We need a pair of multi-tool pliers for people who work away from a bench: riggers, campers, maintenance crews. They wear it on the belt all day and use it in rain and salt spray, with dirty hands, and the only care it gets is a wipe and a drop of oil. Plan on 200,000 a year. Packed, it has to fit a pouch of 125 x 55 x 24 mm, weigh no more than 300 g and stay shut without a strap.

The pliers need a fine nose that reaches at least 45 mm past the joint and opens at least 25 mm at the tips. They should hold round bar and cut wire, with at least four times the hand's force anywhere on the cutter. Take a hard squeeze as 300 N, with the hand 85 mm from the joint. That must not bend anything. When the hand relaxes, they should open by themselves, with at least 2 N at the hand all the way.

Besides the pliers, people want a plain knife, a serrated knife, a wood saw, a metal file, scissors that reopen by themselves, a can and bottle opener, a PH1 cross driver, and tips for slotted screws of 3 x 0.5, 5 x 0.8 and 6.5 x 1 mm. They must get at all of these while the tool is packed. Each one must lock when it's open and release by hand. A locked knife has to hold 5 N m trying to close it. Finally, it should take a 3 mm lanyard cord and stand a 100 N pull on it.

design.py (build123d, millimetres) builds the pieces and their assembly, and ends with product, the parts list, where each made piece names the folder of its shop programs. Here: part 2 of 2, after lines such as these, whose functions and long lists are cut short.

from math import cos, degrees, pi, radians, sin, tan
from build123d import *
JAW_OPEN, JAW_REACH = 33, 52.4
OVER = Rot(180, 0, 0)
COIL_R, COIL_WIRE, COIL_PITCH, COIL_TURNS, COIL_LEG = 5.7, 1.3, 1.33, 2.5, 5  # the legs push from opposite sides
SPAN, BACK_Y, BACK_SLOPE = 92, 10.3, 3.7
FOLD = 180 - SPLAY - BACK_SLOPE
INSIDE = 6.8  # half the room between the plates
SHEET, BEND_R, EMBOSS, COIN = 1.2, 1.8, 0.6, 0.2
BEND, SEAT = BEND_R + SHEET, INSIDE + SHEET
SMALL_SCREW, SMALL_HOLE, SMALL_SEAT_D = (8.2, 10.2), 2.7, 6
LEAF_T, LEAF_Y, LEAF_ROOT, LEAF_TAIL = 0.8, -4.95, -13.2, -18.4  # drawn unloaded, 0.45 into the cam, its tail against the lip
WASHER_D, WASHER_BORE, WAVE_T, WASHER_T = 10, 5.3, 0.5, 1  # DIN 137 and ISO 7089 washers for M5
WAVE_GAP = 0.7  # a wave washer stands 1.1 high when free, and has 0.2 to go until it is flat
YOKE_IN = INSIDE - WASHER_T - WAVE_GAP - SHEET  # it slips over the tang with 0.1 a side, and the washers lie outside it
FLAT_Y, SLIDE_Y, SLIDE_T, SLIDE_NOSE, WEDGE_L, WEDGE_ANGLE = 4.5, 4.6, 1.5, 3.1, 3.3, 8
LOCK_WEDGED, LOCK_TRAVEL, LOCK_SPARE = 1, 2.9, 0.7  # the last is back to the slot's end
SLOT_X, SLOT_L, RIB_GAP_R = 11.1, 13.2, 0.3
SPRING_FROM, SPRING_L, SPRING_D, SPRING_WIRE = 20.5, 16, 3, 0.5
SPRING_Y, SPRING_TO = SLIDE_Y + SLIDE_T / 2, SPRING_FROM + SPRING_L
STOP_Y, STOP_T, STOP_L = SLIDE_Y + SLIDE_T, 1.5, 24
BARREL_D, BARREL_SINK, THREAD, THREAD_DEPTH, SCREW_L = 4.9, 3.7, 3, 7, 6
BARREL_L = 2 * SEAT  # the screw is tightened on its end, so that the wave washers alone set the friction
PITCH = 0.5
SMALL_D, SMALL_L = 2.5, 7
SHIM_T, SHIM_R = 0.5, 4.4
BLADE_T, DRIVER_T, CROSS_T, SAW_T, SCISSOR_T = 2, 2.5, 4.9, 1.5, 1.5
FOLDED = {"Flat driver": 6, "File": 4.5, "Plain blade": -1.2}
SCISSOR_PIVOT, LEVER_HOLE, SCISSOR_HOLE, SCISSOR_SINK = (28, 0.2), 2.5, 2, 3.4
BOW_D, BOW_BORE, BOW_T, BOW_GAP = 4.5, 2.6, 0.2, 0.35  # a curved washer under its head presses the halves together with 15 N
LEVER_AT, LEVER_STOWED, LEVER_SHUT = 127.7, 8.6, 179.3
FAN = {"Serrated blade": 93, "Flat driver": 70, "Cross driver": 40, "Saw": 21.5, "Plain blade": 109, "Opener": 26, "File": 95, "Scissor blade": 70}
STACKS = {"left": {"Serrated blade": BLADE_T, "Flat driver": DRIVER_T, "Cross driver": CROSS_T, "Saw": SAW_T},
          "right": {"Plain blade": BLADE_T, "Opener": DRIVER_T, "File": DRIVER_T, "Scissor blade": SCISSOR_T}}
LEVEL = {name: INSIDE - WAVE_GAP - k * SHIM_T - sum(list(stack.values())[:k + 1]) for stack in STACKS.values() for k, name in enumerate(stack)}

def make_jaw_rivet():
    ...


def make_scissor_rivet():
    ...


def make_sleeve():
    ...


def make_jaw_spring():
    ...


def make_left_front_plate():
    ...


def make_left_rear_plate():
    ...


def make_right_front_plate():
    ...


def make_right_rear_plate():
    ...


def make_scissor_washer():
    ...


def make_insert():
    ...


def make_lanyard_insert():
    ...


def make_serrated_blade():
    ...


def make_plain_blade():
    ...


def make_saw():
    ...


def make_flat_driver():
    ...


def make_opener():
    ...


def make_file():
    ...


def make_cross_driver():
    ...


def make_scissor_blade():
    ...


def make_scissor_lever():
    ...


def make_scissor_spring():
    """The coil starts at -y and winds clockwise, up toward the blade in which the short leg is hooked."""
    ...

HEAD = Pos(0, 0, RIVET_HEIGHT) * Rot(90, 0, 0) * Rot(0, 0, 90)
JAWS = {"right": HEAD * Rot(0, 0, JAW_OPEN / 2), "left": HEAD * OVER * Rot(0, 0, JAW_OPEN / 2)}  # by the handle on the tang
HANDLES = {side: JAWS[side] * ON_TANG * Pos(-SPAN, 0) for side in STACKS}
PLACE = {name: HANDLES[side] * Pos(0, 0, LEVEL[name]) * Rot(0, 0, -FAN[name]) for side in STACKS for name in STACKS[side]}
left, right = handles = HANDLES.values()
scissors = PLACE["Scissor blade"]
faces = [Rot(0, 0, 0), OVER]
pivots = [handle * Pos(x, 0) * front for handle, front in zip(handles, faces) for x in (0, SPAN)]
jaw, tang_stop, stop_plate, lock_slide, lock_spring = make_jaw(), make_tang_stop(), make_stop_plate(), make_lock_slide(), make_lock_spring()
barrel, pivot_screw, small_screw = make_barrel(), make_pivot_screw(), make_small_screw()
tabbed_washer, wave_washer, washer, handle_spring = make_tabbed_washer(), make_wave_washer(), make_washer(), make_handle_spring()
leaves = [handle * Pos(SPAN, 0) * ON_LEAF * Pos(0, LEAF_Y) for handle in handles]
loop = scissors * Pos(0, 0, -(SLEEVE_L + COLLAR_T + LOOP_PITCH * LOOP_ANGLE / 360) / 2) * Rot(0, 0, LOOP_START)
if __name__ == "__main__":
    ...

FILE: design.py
    assembly = Compound(children=[
        JAWS["right"] * jaw,  # Jaw-1
        JAWS["left"] * jaw,  # Jaw-2
        HEAD * make_jaw_rivet(),  # Jaw rivet-1
        HEAD * make_jaw_spring(),  # Jaw spring-1
        left * make_left_front_plate(),  # Left front plate-1
        left * make_left_rear_plate(),  # Left rear plate-1
        right * make_right_front_plate(),  # Right front plate-1
        right * make_right_rear_plate(),  # Right rear plate-1
        left * make_insert(),  # Insert-1
        right * make_lanyard_insert(),  # Lanyard insert-1
        *[handle * Pos(SPAN, 0) * tang_stop for handle in handles],  # Tang stop
        *[leaf * Rot(90, 0, 0) * handle_spring for leaf in leaves],  # Handle spring
        *[handle * Pos(0, STOP_Y) * Rot(-90, 0, 0) * stop_plate for handle in handles],  # Stop plate
        *[handle * Pos(0, SLIDE_Y) * Rot(-90, 0, 0) * lock_slide for handle in handles],  # Lock slide
        *[handle * Pos(SPRING_FROM, SPRING_Y) * Rot(0, 90, 0) * lock_spring for handle in handles],  # Lock spring
        *[pivot * OVER * Pos(0, 0, SEAT) * barrel for pivot in pivots],  # Barrel
        *[pivot * Pos(0, 0, SEAT) * pivot_screw for pivot in pivots],  # Pivot screw
        *[handle * Pos(*SMALL_SCREW) * side * Pos(0, 0, SEAT) * small_screw for handle in handles for side in faces],  # Small screw
        *[HANDLES[side] * Pos(0, 0, LEVEL[name] - SHIM_T) * tabbed_washer for side in STACKS for name in STACKS[side] if name != "Scissor blade"],  # Tabbed washer
        *[handle * Pos(0, 0, INSIDE - WAVE_GAP) * wave_washer for handle in handles],  # Wave washer
        *[handle * Pos(SPAN, 0) * side * Pos(0, 0, YOKE_IN + SHEET) * wave_washer for handle in handles for side in faces],  # Wave washer
        *[handle * Pos(SPAN, 0) * side * Pos(0, 0, INSIDE - WASHER_T) * washer for handle in handles for side in faces],  # Washer
        PLACE["Serrated blade"] * make_serrated_blade(),  # Serrated blade-1
        PLACE["Flat driver"] * make_flat_driver(),  # Flat driver-1
        PLACE["Cross driver"] * make_cross_driver(),  # Cross driver-1
        PLACE["Saw"] * make_saw(),  # Saw-1
        PLACE["Plain blade"] * make_plain_blade(),  # Plain blade-1
        PLACE["Opener"] * make_opener(),  # Opener-1
        PLACE["File"] * make_file(),  # File-1
        scissors * make_scissor_blade(),  # Scissor blade-1
        scissors * Pos(*SCISSOR_PIVOT, -SCISSOR_T) * Rot(0, 0, LEVER_AT) * make_scissor_lever(),  # Scissor lever-1
        scissors * Pos(*SCISSOR_PIVOT) * make_scissor_rivet(),  # Scissor rivet-1
        scissors * Pos(*SCISSOR_PIVOT, -SCISSOR_T - BOW_T) * make_scissor_washer(),  # Scissor washer-1
        scissors * OVER * make_sleeve(),  # Sleeve-1
        loop * make_scissor_spring(),  # Scissor spring-1
    ])

    def at(place, *point):
        return list((place * Pos(*point)).position)

    def way(place, *direction):
        return list((place * Pos(*direction)).position - place.position)

    def hinge(name, on, place, limits, **more):
        return {"name": name, "type": "hinge", "on": on, "moves": name, "at": at(place, 0, 0), "axis": way(place, 0, 0, -1), "range": limits, **more}

    def made(material, finish, *names):
        return {name: {"folder": name.lower().replace(" ", "_"), "material": material, "finish": finish} for name in names}

    def put(*copies, side=(0, -1, 0)):
        return {"put": copies, "from": side, "travel": 30}

    REAR = (0, 1, 0)
    lever_stowed = {"lever": LEVER_AT - LEVER_STOWED}
    shut = {side: {name.lower(): FOLDED.get(name, 0) - FAN[name] for name in STACKS[side]} for side in STACKS}
    stowed = {**lever_stowed, **shut["left"], **shut["right"]}
    clear = {"left": {**lever_stowed, **shut["right"]}, "right": {**lever_stowed, **shut["left"]}}
    leg_tip = (COIL_LEG, -COIL_R, -COIL_PITCH * COIL_TURNS / 2)
    number = {"left": 1, "right": 2}
    shims = {"left": (1, 2, 3, 4), "right": (5, 6, 7, 7)}  # the tabbed washer that each implement rubs on
    product = {
        "name": "Folding multi-tool pliers",
        "yearly": 200000,
        "pieces": {
            **made("stainless steel 420", "stainless steel", "Jaw", *FAN, "Scissor lever", "Lock slide", "Stop plate", "Tang stop", "Barrel"),
            **made("stainless steel 420", "#8c8c90 stainless steel", "Left front plate", "Left rear plate", "Right front plate", "Right rear plate"),
            **made("stainless steel 304", "stainless steel", "Jaw rivet", "Scissor rivet", "Pivot screw", "Sleeve"),
            **made("stainless spring steel 301", "stainless steel", "Jaw spring", "Handle spring", "Scissor spring", "Lock spring", "Tabbed washer"),
            **made("PA6-GF30", "black plastic", "Insert", "Lanyard insert"),
            "Wave washer": {"bought": "DIN137 M5", "finish": "stainless steel"},
            "Scissor washer": {"bought": "curved spring washer 2.6 x 4.5 x 0.2, 0.5 high", "material": "stainless spring steel 301", "finish": "stainless steel",
                               "grams": 0.02},
            "Washer": {"bought": "ISO7089 M5", "finish": "stainless steel"},
            "Small screw": {"bought": "thread-forming screw for plastics 2.5 x 7, pan head, T8", "material": "stainless steel 304", "finish": "stainless steel",
                            "grams": 0.4, "threads": [{"male": True, "d": SMALL_D, "pitch": -1.1, "from": [0, 0, 0], "to": [0, 0, -SMALL_L]}]},
        },
        "bodies": {
            "head": ["Jaw-2", "Jaw rivet-1", "Jaw spring-1"],
            "jaws": ["Jaw-1"],
            **{f"{side} handle": [f"{side.title()} front plate-1", f"{side.title()} rear plate-1", "Insert-1" if n == 1 else "Lanyard insert-1",
                                  *[f"{name}-{n}" for name in ("Tang stop", "Handle spring", "Stop plate", "Lock spring", "Wave washer")],
                                  *[f"{name}-{2 * n - k}" for name in ("Barrel", "Pivot screw", "Small screw", "Washer") for k in (0, 1)],
                                  *[f"Wave washer-{2 * n + k}" for k in (1, 2)], *[f"Tabbed washer-{k}" for k in set(shims[side])]]
               for side, n in number.items()},
            **{f"{side} lock": [f"Lock slide-{n}"] for side, n in number.items()},
            **{name.lower(): [f"{name}-1"] for name in FAN},
            "scissor blade": ["Scissor blade-1", "Scissor rivet-1", "Scissor washer-1", "Sleeve-1"],  # the sleeve is only pinched against the blade
            "scissor spring": ["Scissor spring-1"],
            "lever": ["Scissor lever-1"],
        },
        "joins": [["Jaw rivet-1", "Jaw-2", "stake"], ["Scissor rivet-1", "Scissor blade-1", "stake"],
                  *[[f"Pivot screw-{k}", f"Barrel-{k}", "glue"] for k in range(1, 5)]],  # thread locker
        "joints": [
            hinge("jaws", "head", HEAD, [0, JAW_OPEN], after=stowed),
            hinge("left handle", "head", left * Pos(SPAN, 0), [0, FOLD], after={**stowed, "jaws": JAW_OPEN}, holds_by=["Handle spring-1", "Jaw-2"]),
            hinge("right handle", "jaws", right * Pos(SPAN, 0), [0, FOLD], after={**stowed, "jaws": JAW_OPEN}, holds_by=["Handle spring-2", "Jaw-1"]),
            # Friction holds an implement part-way; the sprung slide also biases it shut and wedges it fully open
            *[hinge(name.lower(), f"{side} handle", PLACE[name], [stowed[name.lower()], 180 - FAN[name]], after=clear[side],
                    holds_by=[f"Tabbed washer-{k}", f"{name}-1"]) for side in STACKS for k, name in zip(shims[side], STACKS[side])],
            # The curved washer drags the lever, which keeps it stowed; in use the spring reopens it
            hinge("lever", "scissor blade", scissors * Pos(*SCISSOR_PIVOT), [LEVER_AT - LEVER_SHUT, LEVER_AT - LEVER_STOWED],
                  after={"file": stowed["file"], "scissor blade": 180 - FAN["Scissor blade"]}, holds_by=["Scissor washer-1", "Scissor lever-1"]),
            # Only the long leg turns, as the coil winds up; the short leg stays hooked in the blade
            hinge("scissor spring", "scissor blade", loop, [0, 30], flexes="Scissor spring-1"),
            # The thumb draws a slide back to unlock; the step of an opening tang pushes it back by itself
            *[{"name": f"{side} lock", "type": "slide", "on": f"{side} handle", "moves": f"{side} lock", "at": at(handle, SLOT_X, SPRING_Y),
               "axis": way(handle, 1, 0), "range": [-LOCK_TRAVEL, LOCK_SPARE], "after": stowed} for side, handle in HANDLES.items()],
        ],
        "stops": [
            *[{"joint": "jaws", "at": angle, "between": ["Jaw-1", "Jaw-2"]} for angle in (0, JAW_OPEN)],
            *[{"joint": f"{side} handle", "at": 0, "between": [f"Tang stop-{n}", f"Jaw-{3 - n}"]} for side, n in number.items()],
            {"joint": "left handle", "at": FOLD, "between": ["Insert-1", "Jaw-1"]},
            {"joint": "right handle", "at": FOLD, "between": ["Lanyard insert-1", "Jaw-2"]},
            {"joint": "lever", "at": LEVER_AT - LEVER_SHUT, "between": ["Scissor lever-1", "Sleeve-1"]},
            {"joint": "lever", "at": LEVER_AT - LEVER_STOWED, "between": ["Scissor lever-1", "Scissor blade-1"]},
            *[{"joint": name.lower(), "at": angle - FAN[name], "between": [f"{name}-1", f"{stop}-{n}"]}
              for side, n in number.items() for name in STACKS[side] for angle, stop in ((FOLDED.get(name, 0), "Lock slide"), (180, "Stop plate"))],
        ],
        "springs": [
            {"copy": "Jaw spring-1", "from": ["head", at(HEAD, *leg_tip)], "to": ["jaws", at(HEAD * OVER, *leg_tip)]},
            *[{"copy": f"Lock spring-{n}", "from": [f"{side} lock", at(HANDLES[side], SPRING_FROM, SPRING_Y)],
               "to": [f"{side} handle", at(HANDLES[side], SPRING_TO, SPRING_Y)]} for side, n in number.items()],
        ],
        "bends": [["Handle spring-1", "Jaw-2"], ["Handle spring-2", "Jaw-1"]],
        "followers": [{"joint": "scissor spring", "between": ["Scissor spring-1", "Scissor lever-1"], "pushed": True}],  # it springs back
        "order": [
            {"put": ["Left rear plate-1", "Right rear plate-1"]}, put("Barrel-1", "Barrel-2", "Barrel-3", "Barrel-4", side=REAR),
            put("Washer-2", "Washer-3"), put("Wave washer-4", "Wave washer-5"),
            *[{"group": f"stop {n}", "steps": [{"put": [f"Tang stop-{n}"]},
                                               {**put(f"Handle spring-{n}", side=way(leaf * Rot(0, 0, 7), -1, 0)),
                                                "turn": {"at": at(leaf, LEAF_ROOT - 1.8, -LEAF_T), "axis": way(leaf, 0, 0, 1), "angle": 7}}]}
              for n, leaf in enumerate(leaves, 1)],
            {"group": "head", "steps": [{"put": ["Jaw-2"]}, put("Jaw spring-1"), put("Jaw-1"), put("Jaw rivet-1"),
                                        put("@stop 1", side=way(left, -1, 0)), put("@stop 2", side=way(right, -1, 0))]},
            put("@head"),  # slave pins hold the stops on the tangs against their leaves, and the barrels push them out
            put("Wave washer-3", "Wave washer-6"), put("Washer-1", "Washer-4"),
            put("Insert-1", "Lanyard insert-1"), put("Small screw-2", "Small screw-3", side=REAR),
            *[{"group": f"{side} lock", "steps": [{"put": [f"Lock slide-{n}"]}, put(f"Lock spring-{n}", side=way(HANDLES[side], 1, 0)),
                                                  put(f"Stop plate-{n}", side=way(HANDLES[side], 0, 1))]} for side, n in number.items()],
            put("@left lock"), put("@right lock"),  # the spring is squeezed past the insert's pin and a fixture holds the slide back
            {"group": "scissors", "steps": [{"put": ["Scissor blade-1"]}, put("Scissor lever-1"), put("Scissor washer-1"), put("Scissor rivet-1")]},
            *[put(copy) for copy in ("Tabbed washer-4", "Saw-1", "Tabbed washer-3", "Cross driver-1", "Tabbed washer-2", "Flat driver-1",
                                     "Tabbed washer-1", "Serrated blade-1", "Wave washer-1",
                                     "Wave washer-2", "Plain blade-1", "Tabbed washer-5", "Opener-1", "Tabbed washer-6", "File-1",
                                     "Tabbed washer-7", "@scissors", "Sleeve-1", "Scissor spring-1")],
            put("Left front plate-1", "Right front plate-1"),
            put("Pivot screw-1", "Pivot screw-2", "Pivot screw-3", "Pivot screw-4", "Small screw-1", "Small screw-4"),
        ],
        "show": [
            {"move": shut["left"], "seconds": 0.6},
            {"move": lever_stowed, "seconds": 0.4},
            {"move": shut["right"], "seconds": 0.6},
            {"move": {"left lock": -LOCK_TRAVEL, "right lock": -LOCK_TRAVEL}, "seconds": 0.1},
            {"move": {"jaws": JAW_OPEN}, "seconds": 0.6},
            {"move": {"jaws": 0}, "seconds": 0.5},
            {"move": {"jaws": JAW_OPEN}, "seconds": 0.6},
            {"move": {"left handle": FOLD, "right handle": FOLD}, "seconds": 1.6},
            {"move": {"right lock": 0}, "seconds": 0.1},
            {"move": {"plain blade": 180 - FAN["Plain blade"]}, "seconds": 0.9},
            {"move": {"right lock": -LOCK_WEDGED}, "seconds": 0.2},
        ],
        "spec": {"grams": 260, "loads": [{"joint": "jaws", "newtons": 300}, {"joint": "plain blade", "newton_metres": 5}]},
        "stands": False,
    }
    pieces = product["pieces"]
    pieces["Jaw rivet"]["set"] = pieces["Scissor rivet"]["set"] = True
    pieces["Scissor spring"]["flexible"] = pieces["Handle spring"]["flexible"] = True
    pieces["Barrel"]["threads"] = [{"male": False, "d": THREAD, "pitch": PITCH, "from": [0, 0, -BARREL_L], "to": [0, 0, THREAD_DEPTH - BARREL_L]}]
    pieces["Pivot screw"]["threads"] = [{"male": True, "d": THREAD, "pitch": PITCH, "from": [0, 0, 0], "to": [0, 0, -SCREW_L]}]
